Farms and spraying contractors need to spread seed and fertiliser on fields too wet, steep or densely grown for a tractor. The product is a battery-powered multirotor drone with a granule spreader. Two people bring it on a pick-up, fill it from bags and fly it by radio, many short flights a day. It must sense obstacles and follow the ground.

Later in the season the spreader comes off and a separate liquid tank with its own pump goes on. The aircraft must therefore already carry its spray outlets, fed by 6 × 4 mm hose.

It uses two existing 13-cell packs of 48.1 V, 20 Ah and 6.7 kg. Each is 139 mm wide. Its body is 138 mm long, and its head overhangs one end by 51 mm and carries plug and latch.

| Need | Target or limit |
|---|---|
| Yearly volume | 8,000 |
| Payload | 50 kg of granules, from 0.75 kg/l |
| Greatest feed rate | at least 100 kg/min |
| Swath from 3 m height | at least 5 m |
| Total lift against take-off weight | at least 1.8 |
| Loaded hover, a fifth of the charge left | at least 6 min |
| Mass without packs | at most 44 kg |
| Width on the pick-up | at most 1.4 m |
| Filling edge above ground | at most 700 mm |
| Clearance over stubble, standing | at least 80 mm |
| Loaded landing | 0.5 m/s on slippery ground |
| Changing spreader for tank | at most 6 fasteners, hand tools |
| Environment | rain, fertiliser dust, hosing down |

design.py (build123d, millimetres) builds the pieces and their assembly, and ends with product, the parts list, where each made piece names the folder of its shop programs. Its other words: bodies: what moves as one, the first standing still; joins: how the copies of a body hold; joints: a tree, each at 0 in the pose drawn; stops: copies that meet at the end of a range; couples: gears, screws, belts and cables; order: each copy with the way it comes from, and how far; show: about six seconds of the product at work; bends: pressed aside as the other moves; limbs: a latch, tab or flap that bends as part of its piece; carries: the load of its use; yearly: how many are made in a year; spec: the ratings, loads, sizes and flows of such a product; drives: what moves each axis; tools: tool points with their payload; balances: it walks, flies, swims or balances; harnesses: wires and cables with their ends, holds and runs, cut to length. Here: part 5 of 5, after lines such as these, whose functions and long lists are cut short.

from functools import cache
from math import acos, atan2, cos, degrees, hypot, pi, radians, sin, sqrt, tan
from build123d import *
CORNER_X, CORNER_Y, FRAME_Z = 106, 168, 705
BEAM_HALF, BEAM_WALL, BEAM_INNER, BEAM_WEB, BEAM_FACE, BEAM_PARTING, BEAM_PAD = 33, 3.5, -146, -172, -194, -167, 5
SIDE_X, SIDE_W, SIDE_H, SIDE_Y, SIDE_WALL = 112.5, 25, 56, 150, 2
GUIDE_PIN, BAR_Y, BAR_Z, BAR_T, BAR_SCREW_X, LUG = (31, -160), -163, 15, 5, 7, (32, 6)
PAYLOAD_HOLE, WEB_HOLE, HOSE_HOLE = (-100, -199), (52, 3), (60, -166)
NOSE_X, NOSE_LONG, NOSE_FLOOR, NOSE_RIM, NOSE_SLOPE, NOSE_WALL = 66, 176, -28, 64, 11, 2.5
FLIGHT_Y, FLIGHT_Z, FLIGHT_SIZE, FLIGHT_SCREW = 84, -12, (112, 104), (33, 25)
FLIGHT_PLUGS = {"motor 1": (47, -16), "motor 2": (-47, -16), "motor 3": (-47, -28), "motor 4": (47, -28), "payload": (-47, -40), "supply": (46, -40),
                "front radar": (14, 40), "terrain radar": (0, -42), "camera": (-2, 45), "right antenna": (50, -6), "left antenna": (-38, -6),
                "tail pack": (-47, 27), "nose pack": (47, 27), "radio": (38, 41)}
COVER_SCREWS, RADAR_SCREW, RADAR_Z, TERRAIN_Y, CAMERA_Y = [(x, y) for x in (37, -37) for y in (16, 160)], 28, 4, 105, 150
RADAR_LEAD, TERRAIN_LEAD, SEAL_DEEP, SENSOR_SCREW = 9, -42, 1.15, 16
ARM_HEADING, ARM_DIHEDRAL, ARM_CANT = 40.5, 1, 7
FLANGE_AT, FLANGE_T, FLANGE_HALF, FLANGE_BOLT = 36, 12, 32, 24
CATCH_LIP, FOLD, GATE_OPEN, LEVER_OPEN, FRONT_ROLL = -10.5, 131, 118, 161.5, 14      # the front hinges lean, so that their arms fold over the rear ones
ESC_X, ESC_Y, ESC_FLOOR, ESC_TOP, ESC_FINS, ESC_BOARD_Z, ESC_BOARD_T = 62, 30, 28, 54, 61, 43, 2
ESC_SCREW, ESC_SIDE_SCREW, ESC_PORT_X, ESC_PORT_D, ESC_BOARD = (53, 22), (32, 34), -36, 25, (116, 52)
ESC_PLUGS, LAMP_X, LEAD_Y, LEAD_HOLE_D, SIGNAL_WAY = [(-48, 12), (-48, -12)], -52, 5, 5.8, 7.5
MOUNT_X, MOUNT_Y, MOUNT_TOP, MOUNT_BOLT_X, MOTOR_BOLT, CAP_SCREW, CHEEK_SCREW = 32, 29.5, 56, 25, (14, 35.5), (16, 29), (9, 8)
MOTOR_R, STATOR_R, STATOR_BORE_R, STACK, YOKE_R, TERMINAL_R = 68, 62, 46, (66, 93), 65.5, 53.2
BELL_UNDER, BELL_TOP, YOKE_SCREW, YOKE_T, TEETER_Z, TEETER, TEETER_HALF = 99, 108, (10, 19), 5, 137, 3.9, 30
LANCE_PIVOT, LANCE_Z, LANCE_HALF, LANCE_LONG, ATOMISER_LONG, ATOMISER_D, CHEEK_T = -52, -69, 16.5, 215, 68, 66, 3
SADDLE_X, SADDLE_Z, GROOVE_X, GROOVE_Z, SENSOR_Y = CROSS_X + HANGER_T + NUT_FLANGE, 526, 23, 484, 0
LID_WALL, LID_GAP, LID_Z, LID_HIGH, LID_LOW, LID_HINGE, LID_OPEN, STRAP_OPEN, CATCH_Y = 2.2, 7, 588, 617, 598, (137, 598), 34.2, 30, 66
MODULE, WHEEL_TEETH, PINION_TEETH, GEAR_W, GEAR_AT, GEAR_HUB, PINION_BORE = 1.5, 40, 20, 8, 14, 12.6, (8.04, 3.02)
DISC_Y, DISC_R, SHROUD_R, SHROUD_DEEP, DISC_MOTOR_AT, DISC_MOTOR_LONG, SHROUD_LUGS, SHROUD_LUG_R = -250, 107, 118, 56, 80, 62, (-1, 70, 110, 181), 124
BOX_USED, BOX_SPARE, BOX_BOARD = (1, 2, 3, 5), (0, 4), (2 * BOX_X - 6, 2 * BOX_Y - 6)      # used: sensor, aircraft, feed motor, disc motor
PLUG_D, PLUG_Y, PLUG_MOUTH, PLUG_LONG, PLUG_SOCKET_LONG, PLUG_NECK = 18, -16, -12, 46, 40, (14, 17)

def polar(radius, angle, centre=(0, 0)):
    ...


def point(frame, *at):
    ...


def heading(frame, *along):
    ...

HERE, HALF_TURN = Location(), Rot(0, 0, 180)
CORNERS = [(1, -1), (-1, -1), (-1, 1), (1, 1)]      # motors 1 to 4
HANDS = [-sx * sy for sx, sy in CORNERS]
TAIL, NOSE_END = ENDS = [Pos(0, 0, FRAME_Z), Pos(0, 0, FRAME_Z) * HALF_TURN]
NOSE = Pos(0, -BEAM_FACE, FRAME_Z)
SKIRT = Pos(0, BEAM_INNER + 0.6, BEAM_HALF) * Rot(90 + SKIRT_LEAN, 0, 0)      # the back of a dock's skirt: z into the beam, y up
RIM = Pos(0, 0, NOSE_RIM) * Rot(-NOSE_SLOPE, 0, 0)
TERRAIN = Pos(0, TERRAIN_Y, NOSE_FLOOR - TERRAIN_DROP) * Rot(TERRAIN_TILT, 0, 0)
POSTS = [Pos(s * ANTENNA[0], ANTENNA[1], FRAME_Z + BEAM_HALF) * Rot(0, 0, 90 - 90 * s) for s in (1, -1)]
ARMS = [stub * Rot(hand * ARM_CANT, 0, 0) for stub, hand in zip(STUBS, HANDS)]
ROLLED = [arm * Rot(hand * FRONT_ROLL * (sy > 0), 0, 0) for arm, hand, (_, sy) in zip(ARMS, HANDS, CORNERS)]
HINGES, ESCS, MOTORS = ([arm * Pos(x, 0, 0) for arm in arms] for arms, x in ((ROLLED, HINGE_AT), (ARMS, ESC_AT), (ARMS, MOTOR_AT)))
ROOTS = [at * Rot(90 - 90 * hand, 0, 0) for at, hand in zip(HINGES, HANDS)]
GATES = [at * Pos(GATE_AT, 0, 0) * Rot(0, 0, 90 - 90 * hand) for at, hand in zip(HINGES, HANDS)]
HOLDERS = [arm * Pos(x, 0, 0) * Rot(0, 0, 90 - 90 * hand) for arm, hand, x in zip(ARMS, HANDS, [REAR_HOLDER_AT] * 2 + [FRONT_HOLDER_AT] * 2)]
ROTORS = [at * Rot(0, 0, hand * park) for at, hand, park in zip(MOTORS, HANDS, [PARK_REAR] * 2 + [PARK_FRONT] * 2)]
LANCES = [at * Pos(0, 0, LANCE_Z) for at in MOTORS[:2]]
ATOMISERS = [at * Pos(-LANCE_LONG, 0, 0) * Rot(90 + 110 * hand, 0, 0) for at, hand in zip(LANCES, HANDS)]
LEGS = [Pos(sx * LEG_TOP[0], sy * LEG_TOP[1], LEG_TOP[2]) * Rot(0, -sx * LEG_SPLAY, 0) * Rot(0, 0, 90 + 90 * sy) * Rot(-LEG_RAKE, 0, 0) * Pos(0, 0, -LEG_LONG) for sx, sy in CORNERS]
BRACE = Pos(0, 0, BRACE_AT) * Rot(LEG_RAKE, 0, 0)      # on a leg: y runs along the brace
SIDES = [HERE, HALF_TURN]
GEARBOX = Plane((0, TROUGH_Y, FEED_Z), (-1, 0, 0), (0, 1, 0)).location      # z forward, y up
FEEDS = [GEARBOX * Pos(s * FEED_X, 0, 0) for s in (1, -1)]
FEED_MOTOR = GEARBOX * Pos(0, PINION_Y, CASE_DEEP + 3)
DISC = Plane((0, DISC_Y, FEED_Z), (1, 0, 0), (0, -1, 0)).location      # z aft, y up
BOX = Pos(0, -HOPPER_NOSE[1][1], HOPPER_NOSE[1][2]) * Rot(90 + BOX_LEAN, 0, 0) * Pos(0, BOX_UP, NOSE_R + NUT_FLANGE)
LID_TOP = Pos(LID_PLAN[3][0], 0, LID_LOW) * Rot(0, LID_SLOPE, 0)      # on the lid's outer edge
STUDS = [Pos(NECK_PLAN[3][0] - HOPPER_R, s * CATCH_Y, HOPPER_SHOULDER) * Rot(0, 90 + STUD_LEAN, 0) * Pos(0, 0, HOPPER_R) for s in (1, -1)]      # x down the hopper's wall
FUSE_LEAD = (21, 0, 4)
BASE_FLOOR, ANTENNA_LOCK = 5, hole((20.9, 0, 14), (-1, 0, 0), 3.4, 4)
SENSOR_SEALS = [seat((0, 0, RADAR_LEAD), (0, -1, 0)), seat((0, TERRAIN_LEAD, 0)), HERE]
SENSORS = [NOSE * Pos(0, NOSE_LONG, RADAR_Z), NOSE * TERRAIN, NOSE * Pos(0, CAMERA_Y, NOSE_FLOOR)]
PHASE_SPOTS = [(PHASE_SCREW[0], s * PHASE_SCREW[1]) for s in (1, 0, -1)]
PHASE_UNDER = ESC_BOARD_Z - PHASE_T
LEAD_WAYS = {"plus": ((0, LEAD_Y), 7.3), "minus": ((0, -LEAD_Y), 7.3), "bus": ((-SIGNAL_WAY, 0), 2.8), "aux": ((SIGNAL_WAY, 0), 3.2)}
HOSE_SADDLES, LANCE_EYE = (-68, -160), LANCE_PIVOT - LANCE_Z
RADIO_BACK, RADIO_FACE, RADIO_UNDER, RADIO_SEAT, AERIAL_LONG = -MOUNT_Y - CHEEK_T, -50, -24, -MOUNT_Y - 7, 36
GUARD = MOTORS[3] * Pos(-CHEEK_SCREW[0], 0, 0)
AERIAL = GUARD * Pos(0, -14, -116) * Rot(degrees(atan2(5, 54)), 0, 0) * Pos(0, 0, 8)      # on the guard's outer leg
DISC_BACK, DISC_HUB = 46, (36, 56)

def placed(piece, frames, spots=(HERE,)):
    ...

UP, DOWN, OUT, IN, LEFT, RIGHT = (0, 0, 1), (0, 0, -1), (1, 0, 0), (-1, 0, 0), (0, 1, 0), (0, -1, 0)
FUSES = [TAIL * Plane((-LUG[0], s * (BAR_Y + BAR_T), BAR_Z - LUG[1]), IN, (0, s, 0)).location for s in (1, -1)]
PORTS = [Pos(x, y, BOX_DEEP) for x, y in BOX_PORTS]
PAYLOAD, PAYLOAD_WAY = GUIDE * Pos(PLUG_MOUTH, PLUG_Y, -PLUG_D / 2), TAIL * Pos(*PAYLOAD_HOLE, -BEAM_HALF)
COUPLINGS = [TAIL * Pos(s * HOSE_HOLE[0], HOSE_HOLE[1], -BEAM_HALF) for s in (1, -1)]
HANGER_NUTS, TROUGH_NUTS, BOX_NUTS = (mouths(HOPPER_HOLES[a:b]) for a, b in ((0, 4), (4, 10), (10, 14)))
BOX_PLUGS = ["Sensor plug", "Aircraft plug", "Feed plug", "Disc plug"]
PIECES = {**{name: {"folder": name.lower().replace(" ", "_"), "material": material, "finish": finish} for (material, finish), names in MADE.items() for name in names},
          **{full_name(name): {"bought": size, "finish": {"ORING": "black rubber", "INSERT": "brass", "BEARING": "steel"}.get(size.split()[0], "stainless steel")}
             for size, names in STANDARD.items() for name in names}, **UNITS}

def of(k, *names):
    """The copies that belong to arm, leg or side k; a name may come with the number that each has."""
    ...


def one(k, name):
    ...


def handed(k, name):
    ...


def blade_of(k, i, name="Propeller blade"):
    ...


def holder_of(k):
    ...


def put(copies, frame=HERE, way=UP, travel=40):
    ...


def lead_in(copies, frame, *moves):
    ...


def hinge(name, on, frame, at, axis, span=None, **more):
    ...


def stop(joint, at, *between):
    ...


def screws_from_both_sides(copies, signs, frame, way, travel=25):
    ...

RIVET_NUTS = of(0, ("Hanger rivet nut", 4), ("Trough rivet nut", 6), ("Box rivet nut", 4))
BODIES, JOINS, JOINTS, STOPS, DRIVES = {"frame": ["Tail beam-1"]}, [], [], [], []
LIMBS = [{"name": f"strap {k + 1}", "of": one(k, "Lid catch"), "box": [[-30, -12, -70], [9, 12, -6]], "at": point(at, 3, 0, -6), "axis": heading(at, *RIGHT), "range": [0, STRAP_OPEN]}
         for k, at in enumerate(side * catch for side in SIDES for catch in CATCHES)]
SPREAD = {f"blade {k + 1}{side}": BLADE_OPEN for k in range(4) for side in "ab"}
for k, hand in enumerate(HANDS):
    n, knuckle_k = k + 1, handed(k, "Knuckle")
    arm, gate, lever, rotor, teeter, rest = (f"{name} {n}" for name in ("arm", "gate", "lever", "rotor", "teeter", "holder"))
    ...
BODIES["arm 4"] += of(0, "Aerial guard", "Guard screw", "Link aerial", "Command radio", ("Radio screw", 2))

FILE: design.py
for k in range(2):
    n = k + 1
    lance, atomiser, lid, auger = (f"{name} {n}" for name in ("lance", "atomiser", "lid", "auger"))
    BODIES[f"arm {n}"] += of(k, ("Lance cheek", 2), ("Cheek screw", 4), ("Lance washer", 2), "Lance bolt", "Lance nut", "Lance clip", "Clip insert", "Clip screw")
    BODIES[lance], BODIES[atomiser] = of(k, "Lance", "Atomiser motor", "Atomiser screw"), of(k, "Atomiser shaft", "Atomiser disc", "Atomiser hub screw")
    BODIES[lid] = of(k, "Hopper lid", ("Lid catch", 2), ("Catch rivet", 4))
    BODIES[auger] = of(k, "Auger shaft", "Auger", "Auger gear", "Auger washer", "Auger screw", ("Auger bearing inner ring", 2))
    # The lid seal's lips grip the hopper's rim
    JOINS += [[one(k, "Lid seal"), "Hopper-1", "clamp"], [*of(k, "Auger", "Auger shaft"), "overmould"], [*of(k, "Clip insert", "ESC cradle"), "press"],
              [one(k, "Shaft seal"), "Gear plate-1", "press"], [one(k, "Hose coupling"), "Tail beam-1", "snap"], [one(k, "Cable bush"), "Nose beam-1", "press"],
              *[[race, case, "press"] for race, case in zip(of(k, ("Auger bearing outer ring", 2)), ("Gear plate-1", "Gear cover-1"))],
              *[[one(k, "Cross tube"), other, "weld"] for other in ("Side rail-1", "Side rail-2", handed(2 * k, "Leg socket"), handed(2 * k + 1, "Leg socket"))]]
    JOINTS += [hinge(lance, f"arm {n}", LANCES[k], (0, 0, LANCE_EYE), RIGHT, [0, 90], holds_by=[f"Lance washer-{2 * k + 1}", one(k, "Lance")]), hinge(atomiser, lance, ATOMISERS[k], (-ATOMISER_LONG, 0, 0), IN),
               hinge(lid, "frame", SIDES[k], (LID_HINGE[0], 0, LID_HINGE[1]), RIGHT, [0, LID_OPEN], after={f"strap {2 * k + i}": STRAP_OPEN for i in (1, 2)}, holds_by="hand"), hinge(auger, "frame", FEEDS[k], (0, 0, GEAR_AT), UP)]
    STOPS += [stop(lance, 90, *of(k, "Lance", "End cap")), stop(lid, LID_OPEN, *of(k, "Hopper lid", "Stub tube"))]      # under the arms, a lid's edge lifts by 210
    DRIVES += [{"joint": atomiser, "by": of(k, "Atomiser motor", "Atomiser shaft"), "rated": 0.03, "peak": 0.08, "speed": 16000 * 6, "brake": False}]
BODIES["feed"], BODIES["disc"] = ["Feed motor shaft-1", "Feed pinion-1"], ["Disc motor shaft-1", "Spreading disc-1", "Disc washer-1", one(0, "Disc screw")]
JOINS += [["Feed pinion-1", "Feed motor shaft-1", "glue"]]      # the flat drives it, and retaining compound keeps it in place
JOINS += [[insert, "Feed tube-1", "press"] for insert in of(0, ("Shroud insert", 4), ("Feed tube insert", 2), ("Steady insert", 2))]      # these and the arms' inserts are knurled and set hot
JOINS += [[copy, "Hopper-1", "stake"] for copy in RIVET_NUTS]
JOINS += [["Payload grommet-1", "Tail beam-1", "press"], ["Outlet seal-1", "Hopper-1", "press"], *[[one(k, "Seal plug"), one(k + 2, "Lead seal"), "press"] for k in range(2)]]
JOINS += [[*of(0, *pair), "glue"] for pair in (("Tray gasket", "Tray lid"), ("Box gasket", "Junction box base"), ("Link aerial", "Aerial guard"))]
JOINS += [["Payload plug-1", "Payload socket-1", "press"]]      # held by the push-pull latch inside the bought plug
JOINTS += [hinge("feed", "frame", FEED_MOTOR, (0, 0, 0), DOWN), hinge("disc", "frame", DISC, (0, 0, DISC_BACK), DOWN)]
DRIVES += [{"joint": "feed", "by": ["Feed motor-1", "Feed motor shaft-1"], "rated": 1.2, "peak": 3, "speed": 1500 * 6, "brake": False},
           {"joint": "disc", "by": ["Disc motor-1", "Disc motor shaft-1"], "rated": 1.6, "peak": 3.5, "speed": 750 * 6, "brake": False}]


def group(name, *steps):
    return {"group": name, "steps": list(steps)}


def arm_steps(k):
    """Controller, motor, propeller, lance and arm are built on the bench; the knuckle is bonded on once its stub is bolted to the frame."""
    n, hand, at, rolled, rotor, gate = k + 1, HANDS[k], ARMS[k], ROLLED[k], ROTORS[k], GATES[k]
    outer, inner = of(k, ("Motor bearing outer ring", 2)), of(k, ("Motor bearing inner ring", 2))
    bench = [
        group(f"stub {n}", put(of(k, "Stub tube")), put(of(k, "Stub flange"), at, IN), put(of(k, "Arm grommet"), at, IN)),
        group(f"lever {n}", put(of(k, "Latch lever")), put(of(k, "Latch pin"), at, OUT), put(of(k, "Lever catch"), rolled, DOWN)),
        group(f"bars {n}", put(of(k, "Phase seal")), put(of(k, "Middle phase bar", ("Outer phase bar", 2)), at, OUT, 70)),
        group(f"bridge {n}", put(of(k, "ESC board")), put(f"@bars {n}", at, DOWN)),
        group(f"floor {n}", put(of(k, "ESC floor")), put(of(k, "Lead seal", "ESC gasket", ("Phase nut", 3)), at), *[put(of(k - 2, "Seal plug"), at)] * (k > 1)),
        group(f"controller {n}", put(of(k, "ESC case")), put(of(k, "Lamp lens"), at), put(of(k, "Thermal pad"), at, DOWN), put(f"@bridge {n}", at, DOWN), put(f"@floor {n}", at, DOWN),
              put(of(k, ("ESC screw", 4)), at, DOWN)),
        group(f"cradle {n}", put(of(k, "ESC cradle")), put(of(k, "Keel insert") + of(k, "Clip insert") * (k < 2), at, UP, 90)),
        group(f"hood {n}", put(of(k, "Cable hood")), *screws_from_both_sides(of(k, ("Hood insert", 2)), (1, -1), at, LEFT)),
        group(f"bell {n}", put(of(k, "Motor bell")), put(of(k, "Motor shaft"), at, UP, 60), put(of(k, "Motor rotor"), at, DOWN), put(of(k, "Hub yoke"), at), put(of(k, ("Yoke screw", 4)), at, UP, 60)),
        group(f"motor {n}", put(of(k, "Motor base")), put([outer[0], inner[0]], at, DOWN), put(of(k, "Bearing spacer"), at), put([outer[1], inner[1]], at), put(of(k, "Motor stator"), at),
              put(f"@bell {n}", at, UP, 60), put(of(k, "Shaft washer"), at, DOWN), put(of(k, "Shaft screw"), at, DOWN)),
        *[group(f"blade {n}{side}", put(blade_of(k, i, "Blade spar")), put(blade_of(k, i), at)) for i, side in enumerate("ab")],      # this step is the overmoulding
        group(f"clamp {n}", put(of(k, "Upper hub clamp")), *screws_from_both_sides(of(k, ("Teeter bush", 2)), (1, -1), rotor, OUT)),
        group(f"propeller {n}", put(of(k, "Lower hub clamp")), put(of(k, ("Pivot bush", 2)), at), put(of(k, ("Wave washer", 2)), at), *[put(f"@blade {n}{side}", at) for side in "ab"], put(of(k, ("Friction washer", 2)), at),
              put(f"@clamp {n}", at), put(of(k, ("Pivot bolt", 2)), at, UP, 50), put(of(k, ("Pivot nut", 2)), at, DOWN))]      # blades are paired by their moment, to 0.1 %
    fittings = []
    if k < 2:
        bench += [group(f"lance {n}", put(of(k, "Lance")), put(of(k, "Atomiser motor", "Atomiser shaft"), at, IN), put(of(k, "Atomiser screw"), at, DOWN), put(of(k, "Atomiser disc"), at, IN),
                        put(of(k, "Atomiser hub screw"), at, IN))]
        fittings = [*screws_from_both_sides(of(k, ("Lance cheek", 2)), (1, -1), at, LEFT), *screws_from_both_sides(of(k, ("Cheek screw", 4)), (1, 1, -1, -1), at, LEFT)]
    if k == 3:
        fittings = [put("Aerial guard-1", at, DOWN, 60), put(of(0, "Guard screw"), at, LEFT), put(of(0, "Command radio", "Link aerial"), at, RIGHT), put(of(0, ("Radio screw", 2)), at, RIGHT)]
    arm = group(
        f"arm {n}", put(of(k, "Arm tube")), put(of(k, "Arm root"), at, IN, 80), put(of(k, "Root screw"), ROOTS[k], LEFT), *screws_from_both_sides(of(k, ("Hinge bush", 2)), (1, -1), rolled, UP),
        put(f"@controller {n}", at), put(f"@cradle {n}", at, DOWN, 80), *screws_from_both_sides(of(k, ("Cradle screw", 4)), (1, 1, -1, -1), at, LEFT),
        put(of(k, "Keel screw"), at, DOWN), *[put(of(k, name), at, DOWN) for name in ("Lance clip", "Clip screw") if k < 2], *screws_from_both_sides(of(k, ("Motor mount half", 2)), (1, -1), at, LEFT, 40),
        put(of(k, ("Mount bolt", 2)), at, (0, -CORNERS[k][0], 0), 90), put(of(k, ("Mount nut", 2)), at, (0, CORNERS[k][0], 0)), put(f"@motor {n}", at), put(of(k, ("Motor bolt", 4)), at, DOWN, 90), *fittings,
        put(of(k, ("Phase screw", 3)), at), put(f"@hood {n}", at, UP, 45), put(of(k, "Hood strap"), at, DOWN, 70), *screws_from_both_sides(of(k, ("Hood screw", 2)), (1, -1), at, LEFT),
        *[put(f"@lance {n}", at, DOWN, 60), put(of(k, ("Lance washer", 2)), at, DOWN, 60), put(of(k, "Lance bolt"), at, RIGHT, 70), put(of(k, "Lance nut"), at, LEFT)] * (k < 2),
        put(of(k, "End cap"), at, OUT), put(of(k, ("End cap screw", 2)), at, OUT))
    return [*bench, arm, put(f"@stub {n}", at, OUT), put(of(k, ("Flange bolt", 4)), at, OUT), put(handed(k, "Knuckle"), at, OUT, 60), *screws_from_both_sides(of(k, ("Knuckle screw", 2)), (1, -1), rolled, LEFT),
            put(of(k, "Eccentric keeper"), rolled), put(of(k, "Keeper screw"), rolled), put(f"@arm {n}", rolled, (0, hand, 0), 90), put(of(k, "Hinge pin"), rolled, UP, 90),
            put(of(k, "Hinge clip"), rolled, (0, hand, 0)), put(of(k, "Latch gate"), gate, LEFT, 60), put(of(k, "Gate pin"), at, OUT), put(f"@lever {n}", rolled, UP, 70), put(of(k, "Lever pin"), at, OUT),
            put(of(k, "Hub cushion"), at, UP, 60), put(f"@propeller {n}", at, UP, 60), put(of(k, "Teeter bolt"), rotor, OUT, 90), put(of(k, "Teeter washer"), rotor, IN, 20), put(of(k, "Teeter nut"), rotor, IN, 20)]


def leg_steps(side):
    legs = (0, 3) if side == 0 else (1, 2)
    steps = [group(f"brace {side + 1}", put(of(side, "Leg brace")), *[put(of(k, "Leg sleeve"), LEGS[k] * BRACE, RIGHT) for k in legs], put([f"Sleeve screw-{3 * k + 3}" for k in legs], LEGS[legs[0]] * BRACE, DOWN)),
             put(f"@brace {side + 1}", SIDES[side], (0.6, 0, -0.8), 200)]
    for k in legs:
        steps += [put(of(k, "Landing leg"), LEGS[k], DOWN, 380), put(of(k, "Foot"), LEGS[k], DOWN, 100),
                  put(of(k, ("Leg bolt", 2), "Foot bolt") + of(k, ("Sleeve screw", 3))[:2], LEGS[k], RIGHT, 60), put(of(k, "Foot nut"), LEGS[k], LEFT)]
    return steps


ORDER = [
    put("Cross tube-1"), put(of(0, ("Side rail", 2)), way=LEFT), put("Cross tube-2", way=LEFT), put([handed(k, "Leg socket") for k in range(4)], way=DOWN),
    *[step for k, side in enumerate(SIDES) for step in (put(of(k, "Hanger right", "Hanger left"), side, OUT), put(of(k, ("Hanger sleeve", 4)), side, IN), put(of(k, ("Hanger bolt", 4)), side, IN), put(of(k, ("Hanger nut", 4)), side, OUT))],
    put("Payload plug-1", way=DOWN), put("Cable guide-1", way=DOWN), put(of(0, ("Guide screw", 2)), way=DOWN), put(of(0, ("Module sleeve", 4))), put(of(0, ("Module block", 4))),
    group("nose", put("Nose beam-1"), put(of(0, ("Cable bush", 2)), way=LEFT), put("Nose tray-1", way=LEFT), put(of(0, ("Tray tab screw", 2))), put(of(0, ("Tray bolt", 2)), way=RIGHT, travel=70),
          put(of(0, ("Tray nut", 2)), way=LEFT)),
    group("centre frame", put("Tail beam-1"), put(of(0, ("Side beam", 2)), way=LEFT, travel=95), put("@nose", way=LEFT, travel=95),
          *[step for name, way in (("Dowel sleeve", IN), ("Frame bolt", IN), ("Frame nut", OUT)) for step in screws_from_both_sides(of(0, (name, 16)), [1] * 4 + [-1] * 8 + [1] * 4, HERE, way, 50)],
          put(of(0, "Payload grommet", ("Hose coupling", 2)), way=DOWN),
          *[step for k, end in enumerate(ENDS) for step in (put(of(k, "Battery socket"), travel=70), put(of(k, ("Guide pin", 2))), put(of(k, ("Busbar", 2)), end, LEFT),
                                                             put(("Payload fuse-1", "Flight fuse-1")[k], end, LEFT), put(of(k, ("Busbar screw", 4), ("Terminal screw", 8)), end, LEFT))]),      # a terminal screw goes in for good with its lug
    put("@centre frame"), put(of(0, ("Module bolt", 4)), way=DOWN, travel=60), lead_in(["Payload socket-1"], HERE, (-12, 0, 0), (0, -60, 0)),
    group("hopper", put("Hopper-1"), *map(put, RIVET_NUTS, HANGER_NUTS + TROUGH_NUTS + BOX_NUTS), put("Level sensor-1", travel=220), put("Sensor nut-1", way=DOWN, travel=160),
          *[step for k, at in enumerate(placed(HERE, SIDES, STUDS)) for step in (put(of(k, "Strap stud"), at), put(of(k, "Stud nut"), at, DOWN, 80))]), put("@hopper", way=DOWN, travel=120),
    *[step for k, side in enumerate(SIDES) for step in (put(of(k, ("Hopper bolt", 2)), side, IN), *leg_steps(k))],
    *[group(f"auger {k + 1}", put(of(k, "Auger shaft")), put(of(k, "Auger"), GEARBOX, DOWN, 400)) for k in range(2)],      # this step is the overmoulding
    group("feed drive", put("Gear cover-1"), put(["Feed motor-1", "Feed motor shaft-1"], GEARBOX), put(of(0, ("Feed motor screw", 4)), GEARBOX, DOWN), put("Feed pinion-1", GEARBOX, DOWN),
          *[put([f"Auger bearing outer ring-{n}", f"Auger bearing inner ring-{n}"], GEARBOX, DOWN) for n in (2, 4)]),
    group("feed tube", put("Feed tube-1"), put(of(0, ("Shroud insert", 4), ("Steady insert", 2)), DISC), *screws_from_both_sides(of(0, ("Feed tube insert", 2)), (1, -1), HERE, UP)),
    group("feeder", put("Trough-1"), put("Gear plate-1", GEARBOX), put(of(0, ("Shaft seal", 2)), GEARBOX), *[put([f"Auger bearing outer ring-{n}", f"Auger bearing inner ring-{n}"], GEARBOX) for n in (1, 3)],
          put(of(0, ("Auger gear", 2)), GEARBOX), put("@feed drive", GEARBOX), put(of(0, ("Gearbox bolt", 3)), GEARBOX), put(of(0, ("Gearbox nut", 3)), GEARBOX, DOWN, 15),
          *[put(f"@auger {n}", GEARBOX, DOWN, 320) for n in (1, 2)], put(of(0, ("Auger washer", 2)), GEARBOX), put(of(0, ("Auger screw", 2)), GEARBOX),
          put("@feed tube", DISC, UP, 140), *screws_from_both_sides(of(0, ("Feed tube screw", 2)), (1, -1), HERE, UP), put("Auger steady-1", DISC), put(of(0, ("Steady screw", 2)), DISC)),
    put("Outlet seal-1", way=DOWN), put("@feeder", way=DOWN, travel=90), *screws_from_both_sides(of(0, ("Trough bolt", 6)), (1, 1, 1, -1, -1, -1), HERE, LEFT),
    group("disc unit", put("Disc shroud-1"), put(["Disc motor-1", "Disc motor shaft-1"], DISC, UP, 60), put(of(0, ("Disc motor screw", 4)), DISC, DOWN), put("Spreading disc-1", DISC, DOWN, 70),
          put("Disc washer-1", DISC, DOWN), put(one(0, "Disc screw"), DISC, DOWN), put("Motor cap-1", DISC), put(of(0, ("Motor cap screw", 2)), DISC)),
    put("@disc unit", DISC), put(of(0, ("Shroud screw", 4)), DISC, UP, 70),
    group("junction box", put("Junction box base-1"), put("Box gasket-1", BOX), put("Spreader board-1", BOX), put(of(0, ("Board screw", 4)), BOX), put("Junction box cover-1", BOX)),
    put("@junction box", BOX), put(of(0, ("Box bolt", 2)), BOX), put(of(0, *BOX_PLUGS, ("Blanking cap", 2)), BOX), put(of(0, ("Plug screw", 12)), BOX),
    *[step for k, side in enumerate(SIDES) for step in (
        group(f"lid {k + 1}", put(of(k, "Hopper lid")), put(of(k, ("Lid catch", 2)), side, OUT, 60), put(of(k, ("Catch rivet", 4)), side * LID_TOP)), put(of(k, "Lid seal")), lead_in([f"@lid {k + 1}"], side, (0, 0, 30), (60, 0, 60)),
        *[lead_in([copy], side, (0, s * out, 0), (0, 0, 45), (100, 0, 40)) for name, out in (("Lid bolt", 18), ("Lid nut", -10)) for copy, s in zip(of(k, (name, 2)), (1, -1))])],
    *[group(name, put(f"{name}-1"), put(of(k, "Sensor seal"), SENSOR_SEALS[k])) for k, name in enumerate(("Front radar", "Terrain radar", "Camera"))],
    put("@Front radar", way=LEFT), put(of(0, ("Radar screw", 2)), way=RIGHT), put("@Terrain radar", TERRAIN, DOWN), put("@Camera", way=DOWN),
    *[put(of(k, ("Sensor screw", 2)), at, travel=110) for k, at in enumerate(SENSORS[1:])], put("Flight board-1", travel=110), put("Computer case-1", travel=110), put(of(0, ("Computer screw", 4)), travel=110),
    *[step for k in range(4) for step in arm_steps(k)],
    put(of(0, ("Antenna base", 2))), put(of(0, ("Antenna screw", 4))), put(of(0, ("RTK antenna", 2))),
    *screws_from_both_sides(of(0, ("Antenna lock screw", 2)), (1, -1), HERE, OUT), put(of(0, ("Handle", 2))), put(of(0, ("Handle screw", 4)), travel=60),
    *[step for k, end in enumerate(ENDS) for step in (group(f"dock {k + 1}", put(of(k, "Battery dock")), put(of(k, "Strike plate"), end * SKIRT), put(of(k, ("Strike screw", 2)), end * SKIRT, DOWN)),
                                                       lead_in([f"@dock {k + 1}"], end, (0, 3.2, 0), (0, 0, 100)))],
    put(of(0, ("Dock screw", 4))), group("tray lid", put("Tray lid-1"), put("Tray gasket-1", RIM, DOWN)), put("@tray lid", RIM), put("Nose cover-1", RIM), put(of(0, ("Cover screw", 4)), RIM),
    *[put(holder_of(k), HOLDERS[k], LEFT if k < 2 else RIGHT, 200) for k in range(4)]]


# ---------------------------------------------------------------- wiring
def socket(board_copy, ref, **more):
    return {"board": board_copy, "ref": ref, **more}


def end(on, by, frame, at, out, row=None, **more):
    return {"on": on, "by": by, "at": point(frame, *at), "out": heading(frame, *out), **({"row": heading(frame, *row)} if row else {}), **more}


def hold(frame, at, along, **how):
    return {**how, "at": point(frame, *at), "along": heading(frame, *along)}


def via(frame, *points):
    return [point(frame, *at) for at in points]


def in_frame(sx, sy, *points):
    """Points in one quarter of the centre frame."""
    return [[sx * x, sy * y, FRAME_Z + z] for x, y, z in points]


def lug(sx, sy, z, **more):
    return end(f"Busbar-{2 + sy + (z < 0)}", "ring M5", TAIL, (sx * LUG[0], -sy * (BAR_Y + BAR_T), z), (sx, 0, 0), (0, -sy, 0), **more)


def box_plug(k, at, out):
    return end("Spreader board-1", "push-pull 4", BOX * PORTS[BOX_USED[k]], at, out, drawn=one(0, BOX_PLUGS[k]), amps=10, mm2=1.5, keyed=f"key {'ABCD'[k]}")


def tray_hold(sx, z):
    return hold(NOSE, (sx * (NOSE_X - 4.8), 24, z), LEFT, by="tape", on="Nose tray-1")


def to_flight_board(sx, sy, plug, to_tray, in_tray):
    x, y = FLIGHT_PLUGS[plug]
    along_side = in_frame(sx, 1, (112, -160, 0), (112, 0, 0), (110, 155, 0)) if sy < 0 else []
    return [to_tray, *along_side, *in_frame(sx, 1, (95, 166, 0), (58, 167, 2), (WEB_HOLE[0], 185, WEB_HOLE[1])), "tray", in_tray, point(NOSE, x, FLIGHT_Y + y - 8, 12), "flight"]


OUTER_LUG, INNER_LUG = BAR_Z + LUG[1], BAR_Z - LUG[1]
ARM_AMPS, PHASE_AMPS, PHASE_PITCH = 93, 110, 8.6      # at the motor's rated torque and top speed


def arm_harness(k):
    (sx, sy), hand, esc, fitted = CORNERS[k], HANDS[k], one(k, "ESC board"), {"after": one(k, "Hinge clip")}
    bus, threaded, onward = f"CAN{1 if sx > 0 else 2}", {**fitted, "fitted_in_place": True}, (495, 65) if sy < 0 else (152, 55)
    sealed = {f"{name} way": hold(ESCS[k], (ESC_PORT_X + x, y, ESC_FLOOR - 3), DOWN, by=one(k, "Lead seal"), after=f"@floor {k + 1}") for name, ((x, y), _) in LEAD_WAYS.items() if sy < 0 or name != "aux"}
    ends = {"plus pad": socket(esc, "J1", out=heading(ESCS[k], *DOWN)), "minus pad": socket(esc, "J2", out=heading(ESCS[k], *DOWN)), "bus": socket(esc, "J3"),
            "plus": lug(sx, sy, OUTER_LUG, **threaded), "minus": lug(sx, sy, -OUTER_LUG, **threaded), "flight": socket("Flight board-1", f"J{k + 1}", keyed="label", **threaded)}
    holds = {**sealed, "fork": hold(ESCS[k], (-90, 0, -2), OUT), "root": hold(ARMS[k], (FLANGE_AT + 7, 0, 0), OUT, by=one(k, "Arm grommet"), **fitted), "tray": tray_hold(sx, 3 - 3 * sy) | fitted}
    runs = [*[[f"{name} pad", 17, f"{name} way", 72, point(ESCS[k], -43, s * LEAD_Y, 5), "fork"] for s, name in ((1, "plus"), (-1, "minus"))],
            {"via": ["bus", 30, point(ESCS[k], -50, 5, 33), "bus way"], "cover": "twisted"}, {"via": ["bus way", 62, point(ESCS[k], -52, 0, 12), "fork"], "cover": "sleeve"},
            {"via": ["fork", 585, point(HINGES[k], 0, -8 * hand, 0), "root"], "cover": "braid"},
            *[["root", 115, *in_frame(sx, sy, (95, 165, s * 16)), name] for s, name in ((1, "plus"), (-1, "minus"))],
            {"via": ["root", *to_flight_board(sx, sy, f"motor {k + 1}", *onward)], "cover": "twisted"}]
    wires = [["VBAT", "plus pad.1", "plus.1", "16 mm2 silicone red", ARM_AMPS], ["GND", "minus pad.1", "minus.1", "16 mm2 silicone black", ARM_AMPS],
             *[[net, f"bus.{pin}", f"flight.{pin}", f"AWG26 flex {colour}", 0.05] for pin, (net, colour) in enumerate(((f"CAN_H>{bus}_H", "yellow"), (f"CAN_L>{bus}_L", "green"), ("GND", "black")), 1)]]
    cables, join = [], hold(MOTORS[k], (-MOUNT_BOLT_X, 0, -8), (1, 0, -0.1), tie=f"Mount bolt-{2 * k + 2}")
    if sy < 0:      # the hose waits under the tail beam for the spray tank's pump
        at, motor, hung = ATOMISERS[k], one(k, "Atomiser motor"), {"after": one(k, "Lance nut")}
        ends |= {"aux": socket(esc, "J4"), "atomiser": end(motor, "lead", at, (16 - ATOMISER_LONG, 26, -4), OUT, UP, pitch=1.2, **hung), "inlet": end(motor, "fitting", at, (16 - ATOMISER_LONG, 26.5, 4), OUT, **hung),
                 "pump": end(one(k, "Hose coupling"), "fitting", COUPLINGS[k], (0, 0, 5), UP, **fitted)}
        holds |= {"join": join | hung, **{name: hold(at, (LANCE_LONG + x, r, 0), OUT, tie=one(k, "Lance"), **hung) for name, x, r in zip(("heel", "shank"), HOSE_SADDLES, (23, 26.6))}}
        runs += [["root", 106, *in_frame(sx, sy, (85, 167, 0)), "pump"], ["fork", 255, point(ESCS[k], -36, 0, -13), "join"],
                 {"via": ["aux", 36, point(ESCS[k], -36, -13, 33), "aux way"], "cover": "twisted"}, {"via": ["aux way", 205, *via(ESCS[k], (-24, 0, 10), (15, 0, -6)), "join"], "cover": "sleeve"},
                 ["join", 222, *via(MOTORS[k], (0, 0, -10), (33, -10 * hand, -16), (40, -18 * hand, -38), (22, -23 * hand, -68), (-15, -23 * hand, -76)), "heel"], ["heel", 93, "shank"],
                 ["shank", 110, point(at, 10, 29, 2), "inlet"], {"via": ["shank", 110, point(at, 10, 29, -3), "atomiser"], "cover": "sleeve"}]
        wires += [[net, f"aux.{pin}", f"atomiser.{pin}", "AWG26 flex black", amps] for pin, (net, amps) in enumerate((("VAUX", 1.25), ("GND", 1.25), ("AUX_PWM", 0.01), ("AUX_TACHO", 0.01)), 1)]
        cables = [{"kind": "black PU hose 6x4", "d": 6, "from": "pump", "to": "inlet"}]
    if k == 3:
        hung, (x, y) = {"after": one(0, "Radio screw")}, FLIGHT_PLUGS["radio"]
        ends |= {"radio": end("Command radio-1", "lead", MOTORS[k], (22, -40, RADIO_UNDER + 0.7), DOWN, OUT, pitch=1.2, **hung), "link": socket("Flight board-1", "J14", **threaded)}
        holds |= {"join": join | hung | {"at": point(MOTORS[k], -MOUNT_BOLT_X, 0, -4.6)}}
        runs += [{"via": ["radio", 130, *via(MOTORS[k], (28, -36, -40), (39, -20, -36), (38, -12, -18), (20, -6, -10)), "join"], "cover": "sleeve"},
                 {"via": ["join", 250, point(ESCS[k], -36, 0, -13), "fork"], "cover": "twisted"}, {"via": ["tray", 135, *via(NOSE, (56, 70, 14), (x + 4, FLIGHT_Y + y - 10, 12)), "link"], "cover": "twisted"}]
        wires += [[net, f"link.{pin}", f"radio.{pin}", f"AWG26 flex {colour}", 0.1] for pin, (net, colour) in enumerate((("VIN", "red"), ("GND", "black"), ("CAN1_H", "white"), ("CAN1_L", "blue")), 1)]
    return {"name": f"Arm {k + 1}", "after": f"@bridge {k + 1}", "ends": ends, "holds": holds, "runs": runs, "wires": wires, "cables": cables}

def phase_lead(k, i):
    """One of the motor's own three leads, with a tube lug 25-5."""
    y, bar = (1 - i) * PHASE_PITCH, one(k, "Middle phase bar") if i == 1 else f"Outer phase bar-{2 * k + 1 + i // 2}"
    return {"name": f"Motor {k + 1} {'ABC'[i]}", "after": f"@motor {k + 1}", "runs": [["bar", 54 if i == 1 else 55, point(MOTORS[k], -TERMINAL_R - 7, 1.1 * y, 41), "motor"]],
            "ends": {"bar": end(bar, "ring M5", ESCS[k], (*PHASE_SPOTS[i], PHASE_UNDER), OUT, DOWN, mm2=25), "motor": end(one(k, "Motor stator"), "lead", MOTORS[k], (-TERMINAL_R, y, MOUNT_TOP + 1), DOWN)},
            "wires": [[f"PHASE_{'ABC'[i]}", "bar.1", "motor.1", "AWG4 silicone black", PHASE_AMPS]]}


def pack_data(k, name, sx):
    """Each pack reports its charge, heat and switch to the flight board."""
    sy = 2 * k - 1
    way = to_flight_board(sx, sy, name, 0, 105)
    way[:3 * k + 1] = [90] if k else [590, *in_frame(sx, sy, (60, 168, 0), (98, 167, 0))]
    return {"name": name.capitalize(), "after": "Computer case-1", "holds": {"tray": tray_hold(sx, 16)}, "runs": [{"via": ["socket", *way], "cover": "twisted"}],
            "ends": {"socket": end(one(k, "Battery socket"), "lead", TAIL, (14 * sx, 167 * sy, 0), (sx, 0, 0), UP, pitch=1.2), "flight": socket("Flight board-1", f"J{12 + k}", keyed="label")},
            "wires": [[f"CAN3_{line}", f"socket.{pin}", f"flight.{pin}", f"AWG26 {colour}", 0.05] for pin, (line, colour) in enumerate((("H", "yellow"), ("L", "green")), 1)]}


def pack_link():
    poles, sides = (("VBAT", "red", INNER_LUG), ("GND", "black", -INNER_LUG)), (("tail", -1), ("nose", 1))
    return {"name": "Pack link", "after": "@centre frame", "ends": {f"{side} {net}": lug(1, sy, z) for side, sy in sides for net, _, z in poles},
            "holds": {side: hold(TAIL, (SIDE_X + 1, sy * 112, 0), LEFT) for side, sy in sides},
            "runs": [["tail", 226, "nose"], *[[f"{side} {net}", 117, *in_frame(1, sy, (100, 160, z)), side] for side, sy in sides for net, _, z in poles]],
            "wires": [[net, f"tail {net}.1", f"nose {net}.1", f"16 mm2 silicone {colour}", ARM_AMPS] for net, colour, _ in poles]}


def sensor_lead(name, ref, at, out, length, over, amps):
    return {"name": name, "after": "Computer case-1", "ends": {"unit": end(f"{name}-1", "lead", NOSE, at, out, OUT, pitch=1.25), "flight": socket("Flight board-1", ref, keyed="label")},
            "runs": [{"via": ["unit", length, *via(NOSE, *over), "flight"], "cover": "twisted"}],
            "wires": [[net, f"unit.{pin}", f"flight.{pin}", f"AWG28 {colour}", amps] for pin, (net, colour) in enumerate((("+12V", "red"), ("CAN3_H", "yellow"), ("CAN3_L", "green"), ("GND", "black")), 1)]}


def antenna_lead(k, sx):
    way = in_frame(sx, 1, (160, 162, 12), (146, 161, 3), (127, 166, 2), (95, 168, 2), (58, 168, 5), (WEB_HOLE[0], 185, 6), (WEB_HOLE[0], 212, 6), (39, 235, 4))
    return {"name": f"Antenna {k + 1}", "after": one(k, "RTK antenna"), "runs": [["antenna", 260, *way, "flight"]], "cables": [{"kind": "coax", "d": 1.37, "from": "antenna", "to": "flight"}],
            "ends": {"antenna": end(one(k, "RTK antenna"), "lead", POSTS[k], (8, 0, BASE_FLOOR + 4), DOWN), "flight": socket("Flight board-1", f"J{10 + k}", exit=[-0.8, -0.6, 0])}}


def supply(to, size, amps):
    return [["VBAT", "plus.1", f"{to}.1", f"{size} red", amps], ["GND", "minus.1", f"{to}.2", f"{size} black", amps]]


def box_cable(name, plug, far, way, kind, d, nets, amps, mm2, **holds):
    cores = [[net, str(pin), str(pin), colour, amps if pin < 3 else 0.05] for pin, (net, colour) in enumerate(zip(nets.split(), (f"red {mm2} mm2", f"black {mm2} mm2", "yellow", "green")), 1)]
    return {"name": name, "ends": {"box": plug, "far": far}, "holds": holds, "runs": [["far", *way, "box"]], "cables": [{"kind": kind, "d": d, "from": "far", "to": "box", "cores": cores}]}


# Two 13S packs in parallel, each with its own switch, short-circuit cut-out and latch, give 48.1 V to the busbars. They report on CAN, and switch on only as a matched pair.
# The command radio on arm 4 arms, steers and stops the motors, and brings the RTK corrections; an ESC stops its motor when its bus falls silent.
# Each ESC board draws 65 A in the hover, 93 A at rated torque (135 A through the bridge, 110 A rms a lead) and 210 A for 2 s at peak torque (270 A). It feeds an atomiser through a 2 A fuse.
# A 3 A fuse on the busbar guards the lead to the flight board, which feeds the radio behind 2 A and makes 12 V for radars and camera.
# A 10 A fuse guards the lead to the spreader board, which feeds the drivers in the feed motor through 7 A and in the disc motor through 5 A. Each board makes its own 3.3 V.
HARNESSES = [
    *map(arm_harness, range(4)), *[phase_lead(k, i) for k in range(4) for i in range(3)], pack_link(), pack_data(0, "tail pack", -1), pack_data(1, "nose pack", 1),
    {"name": "Link aerial", "after": one(0, "Radio screw"), "runs": [["radio", 60, "aerial"]], "cables": [{"kind": "coax", "d": 1.37, "from": "radio", "to": "aerial"}],
     "ends": {"radio": end("Command radio-1", "lead", GUARD, (0, -40, RADIO_UNDER + 0.7), DOWN), "aerial": end("Link aerial-1", "lead", AERIAL, (0, -1, AERIAL_LONG), UP)}},
    sensor_lead("Front radar", "J6", (0, NOSE_LONG, RADAR_Z + RADAR_LEAD), RIGHT, 75, [(10, 135, 16)], 0.42),
    sensor_lead("Terrain radar", "J7", point(TERRAIN, 0, TERRAIN_LEAD, 0), heading(TERRAIN, *UP), 115, [(0, 45, -18), (0, 22, -12), (0, 28, 12)], 0.17),
    sensor_lead("Camera", "J8", (0, CAMERA_Y, NOSE_FLOOR), UP, 65, [(-2, 140, 10)], 0.25), antenna_lead(0, 1), antenna_lead(1, -1),
    {"name": "Flight supply", "after": "Computer case-1", "ends": {"plus": end("Flight fuse-1", "lead", FUSES[1], FUSE_LEAD, OUT), "minus": lug(-1, 1, -INNER_LUG), "flight": socket("Flight board-1", "J9")},
     "holds": {"fork": hold(NOSE, (-WEB_HOLE[0], -14, 0), LEFT), "tray": tray_hold(-1, -5)}, "wires": supply("flight", "AWG22", 0.3),
     "runs": [["plus", 46, "fork"], ["minus", 30, "fork"], ["fork", 43, "tray"], {"via": ["tray", 155, *via(NOSE, (-45, 40, 18), (35, 36, 22)), "flight"], "cover": "twisted"}]},
    {"name": "Payload supply", "after": "Computer case-1", "holds": {"grommet": hold(PAYLOAD_WAY, (0, 0, 2), UP, by="Payload grommet-1"), "tray": tray_hold(-1, 11)},
     "ends": {"plus": end("Payload fuse-1", "lead", FUSES[0], FUSE_LEAD, OUT), "minus": lug(-1, -1, -INNER_LUG), "flight": socket("Flight board-1", "J5", keyed="label"),
              "socket": end("Payload plug-1", "M12 power 4", PAYLOAD, (-PLUG_SOCKET_LONG, 0, 0), IN, drawn="Payload socket-1", fitted_in_place=True)},
     "runs": [{"via": ["socket", 100, [-92, -199, 628], "grommet"], "cover": "sleeve"}, ["grommet", 90, *in_frame(-1, -1, (90, 175, 4)), "plus"], ["grommet", 90, *in_frame(-1, -1, (88, 168, -9)), "minus"],
              {"via": ["grommet", *to_flight_board(-1, -1, "payload", 515, 45)], "cover": "twisted"}],
     "wires": [*supply("socket", "AWG16 silicone", 7.5), ["CAN3_H", "socket.3", "flight.1", "AWG26 yellow", 0.05], ["CAN3_L", "socket.4", "flight.2", "AWG26 green", 0.05]]},
    box_cable("Payload cable", box_plug(1, (9, 0, 6.3), OUT), end("Payload socket-1", "M12 power 4", PAYLOAD, (PLUG_LONG, 0, 0), OUT, drawn="Payload plug-1"),
              [290, [74, -196, 602], [96, -218, 560], [98, -222, 500], [75, -220, 431]], "4x0.34 twisted-pair cable", 6.8, "VBAT GND CAN3_H>CAN_H CAN3_L>CAN_L", 7.5, 1.5),
    box_cable("Level sensor", box_plug(0, (0, 4.5, 6.3), LEFT), end("Level sensor-1", "lead", HERE, (-8, SENSOR_Y - 12, GROOVE_Z + 43), RIGHT),
              [150, "floor", 140, [-4, -202, 484], [6, -220, 455]], "3x0.14 cable", 3.5, "+12V GND LEVEL", 0.03, 0.14, floor=hold(HERE, (-8, -150, GROOVE_Z + 1.8), RIGHT, by="tape", on="Hopper-1")),
    box_cable("Feed motor", box_plug(2, (0, -4.5, 6.3), RIGHT), end("Feed motor-1", "lead", FEED_MOTOR, (21, 0, 44), OUT), [145, "front", 102, "middle", 102, "rear", 230, [-85, -160, 255], [-35, -195, 320]],
              "4x0.34 cable", 5.2, "VFEED GND FEED_PWM FEED_TACHO", 4.2, 0.75, **{name: hold(HERE, (-101.2, y, 237.4), RIGHT, by="tape", on="Trough-1") for name, y in (("front", 100), ("middle", 0), ("rear", -100))}),
    box_cable("Disc motor", box_plug(3, (0, -4.5, 6.3), RIGHT), end("Disc motor-1", "lead", DISC, (24, 0, DISC_MOTOR_AT + 30), OUT), [130, point(DISC, 58, 14, 102), "rib", 168, *via(DISC, (54, 118, 56), (38, 138, 15))],
              "4x0.34 cable", 5.2, "VDISC GND DISC_PWM DISC_TACHO", 3.1, 0.75, rib=hold(DISC, (*polar(100, 60), 62.5), (*polar(0.97, 75), -0.24), by="tape", on="Disc shroud-1"))]


def all_of(count, **moves):
    return {f"{name} {n + 1}": to for name, to in moves.items() for n in range(count)}


product = {
    "name": "Agricultural quadcopter drone with granule spreader",
    "yearly": 8000,
    "pieces": PIECES, "bodies": BODIES, "joins": JOINS, "joints": JOINTS, "stops": STOPS, "limbs": LIMBS, "drives": DRIVES, "order": ORDER, "harnesses": HARNESSES,
    "couples": [{"follows": f"auger {n}", "drive": "feed", "ratio": PINION_TEETH / WHEEL_TEETH, "between": [f"Auger gear-{n}", "Feed pinion-1"]} for n in (1, 2)],
    "bends": [of(k, "Hub cushion", "Lower hub clamp") for k in range(4)],
    "tools": [{"on": "Hopper-1", "at": [0, 0, GROOVE_Z], "payload_kg": 50}],
    "balances": True,
    "carries": [{"on": ["Hopper-1"], "newtons": 490}],
    "show": [{"move": {f"holder {n}.slide": 200 for n in range(1, 5)}, "seconds": 0.3},
             {"move": {f"holder {n}.turn": 90 + ARM_DIHEDRAL for n in range(1, 5)} | all_of(4, strap=STRAP_OPEN), "seconds": 0.4},
             {"move": {**SPREAD, **all_of(2, lance=90, lid=LID_OPEN)}, "seconds": 1},
             {"move": all_of(2, lid=0), "seconds": 0.4},
             {"move": all_of(4, strap=0), "seconds": 0.2},
             {"move": {**all_of(4, rotor=1080), **all_of(2, atomiser=1440), "feed": 1440, "disc": 1440}, "seconds": 2.4, "steady": True},
             {"move": {**dict.fromkeys(SPREAD, 0), **all_of(2, lance=0), **all_of(4, lever=LEVER_OPEN)}, "seconds": 0.7},
             {"move": all_of(4, gate=GATE_OPEN), "seconds": 0.3},
             {"move": {"arm 3": FOLD, "arm 4": FOLD}, "seconds": 0.7},
             {"move": all_of(2, arm=112), "seconds": 0.7}],      # the rear arms come to lie outside the front ones
    "spec": {"grams": 36600,
             "volts": 48.1, "watts": 12500, "use": "outdoor, wet", "rpm": 2600,
             "flows": [{"of": "granules", "in": [60, 0, 400], "out": point(DISC, 0, -60, 25), "bore": 10}],
             "loads": [{"on": "Upper hub clamp-1", "newtons": 540, "way": heading(MOTORS[0], *UP), "at": point(MOTORS[0], 0, 0, TEETER_Z)},      # a rotor's greatest thrust
                       {"on": "Handle-1", "newtons": 500, "way": list(UP), "at": point(TAIL, CORNER_X, 30, BEAM_HALF + 75)}]}}
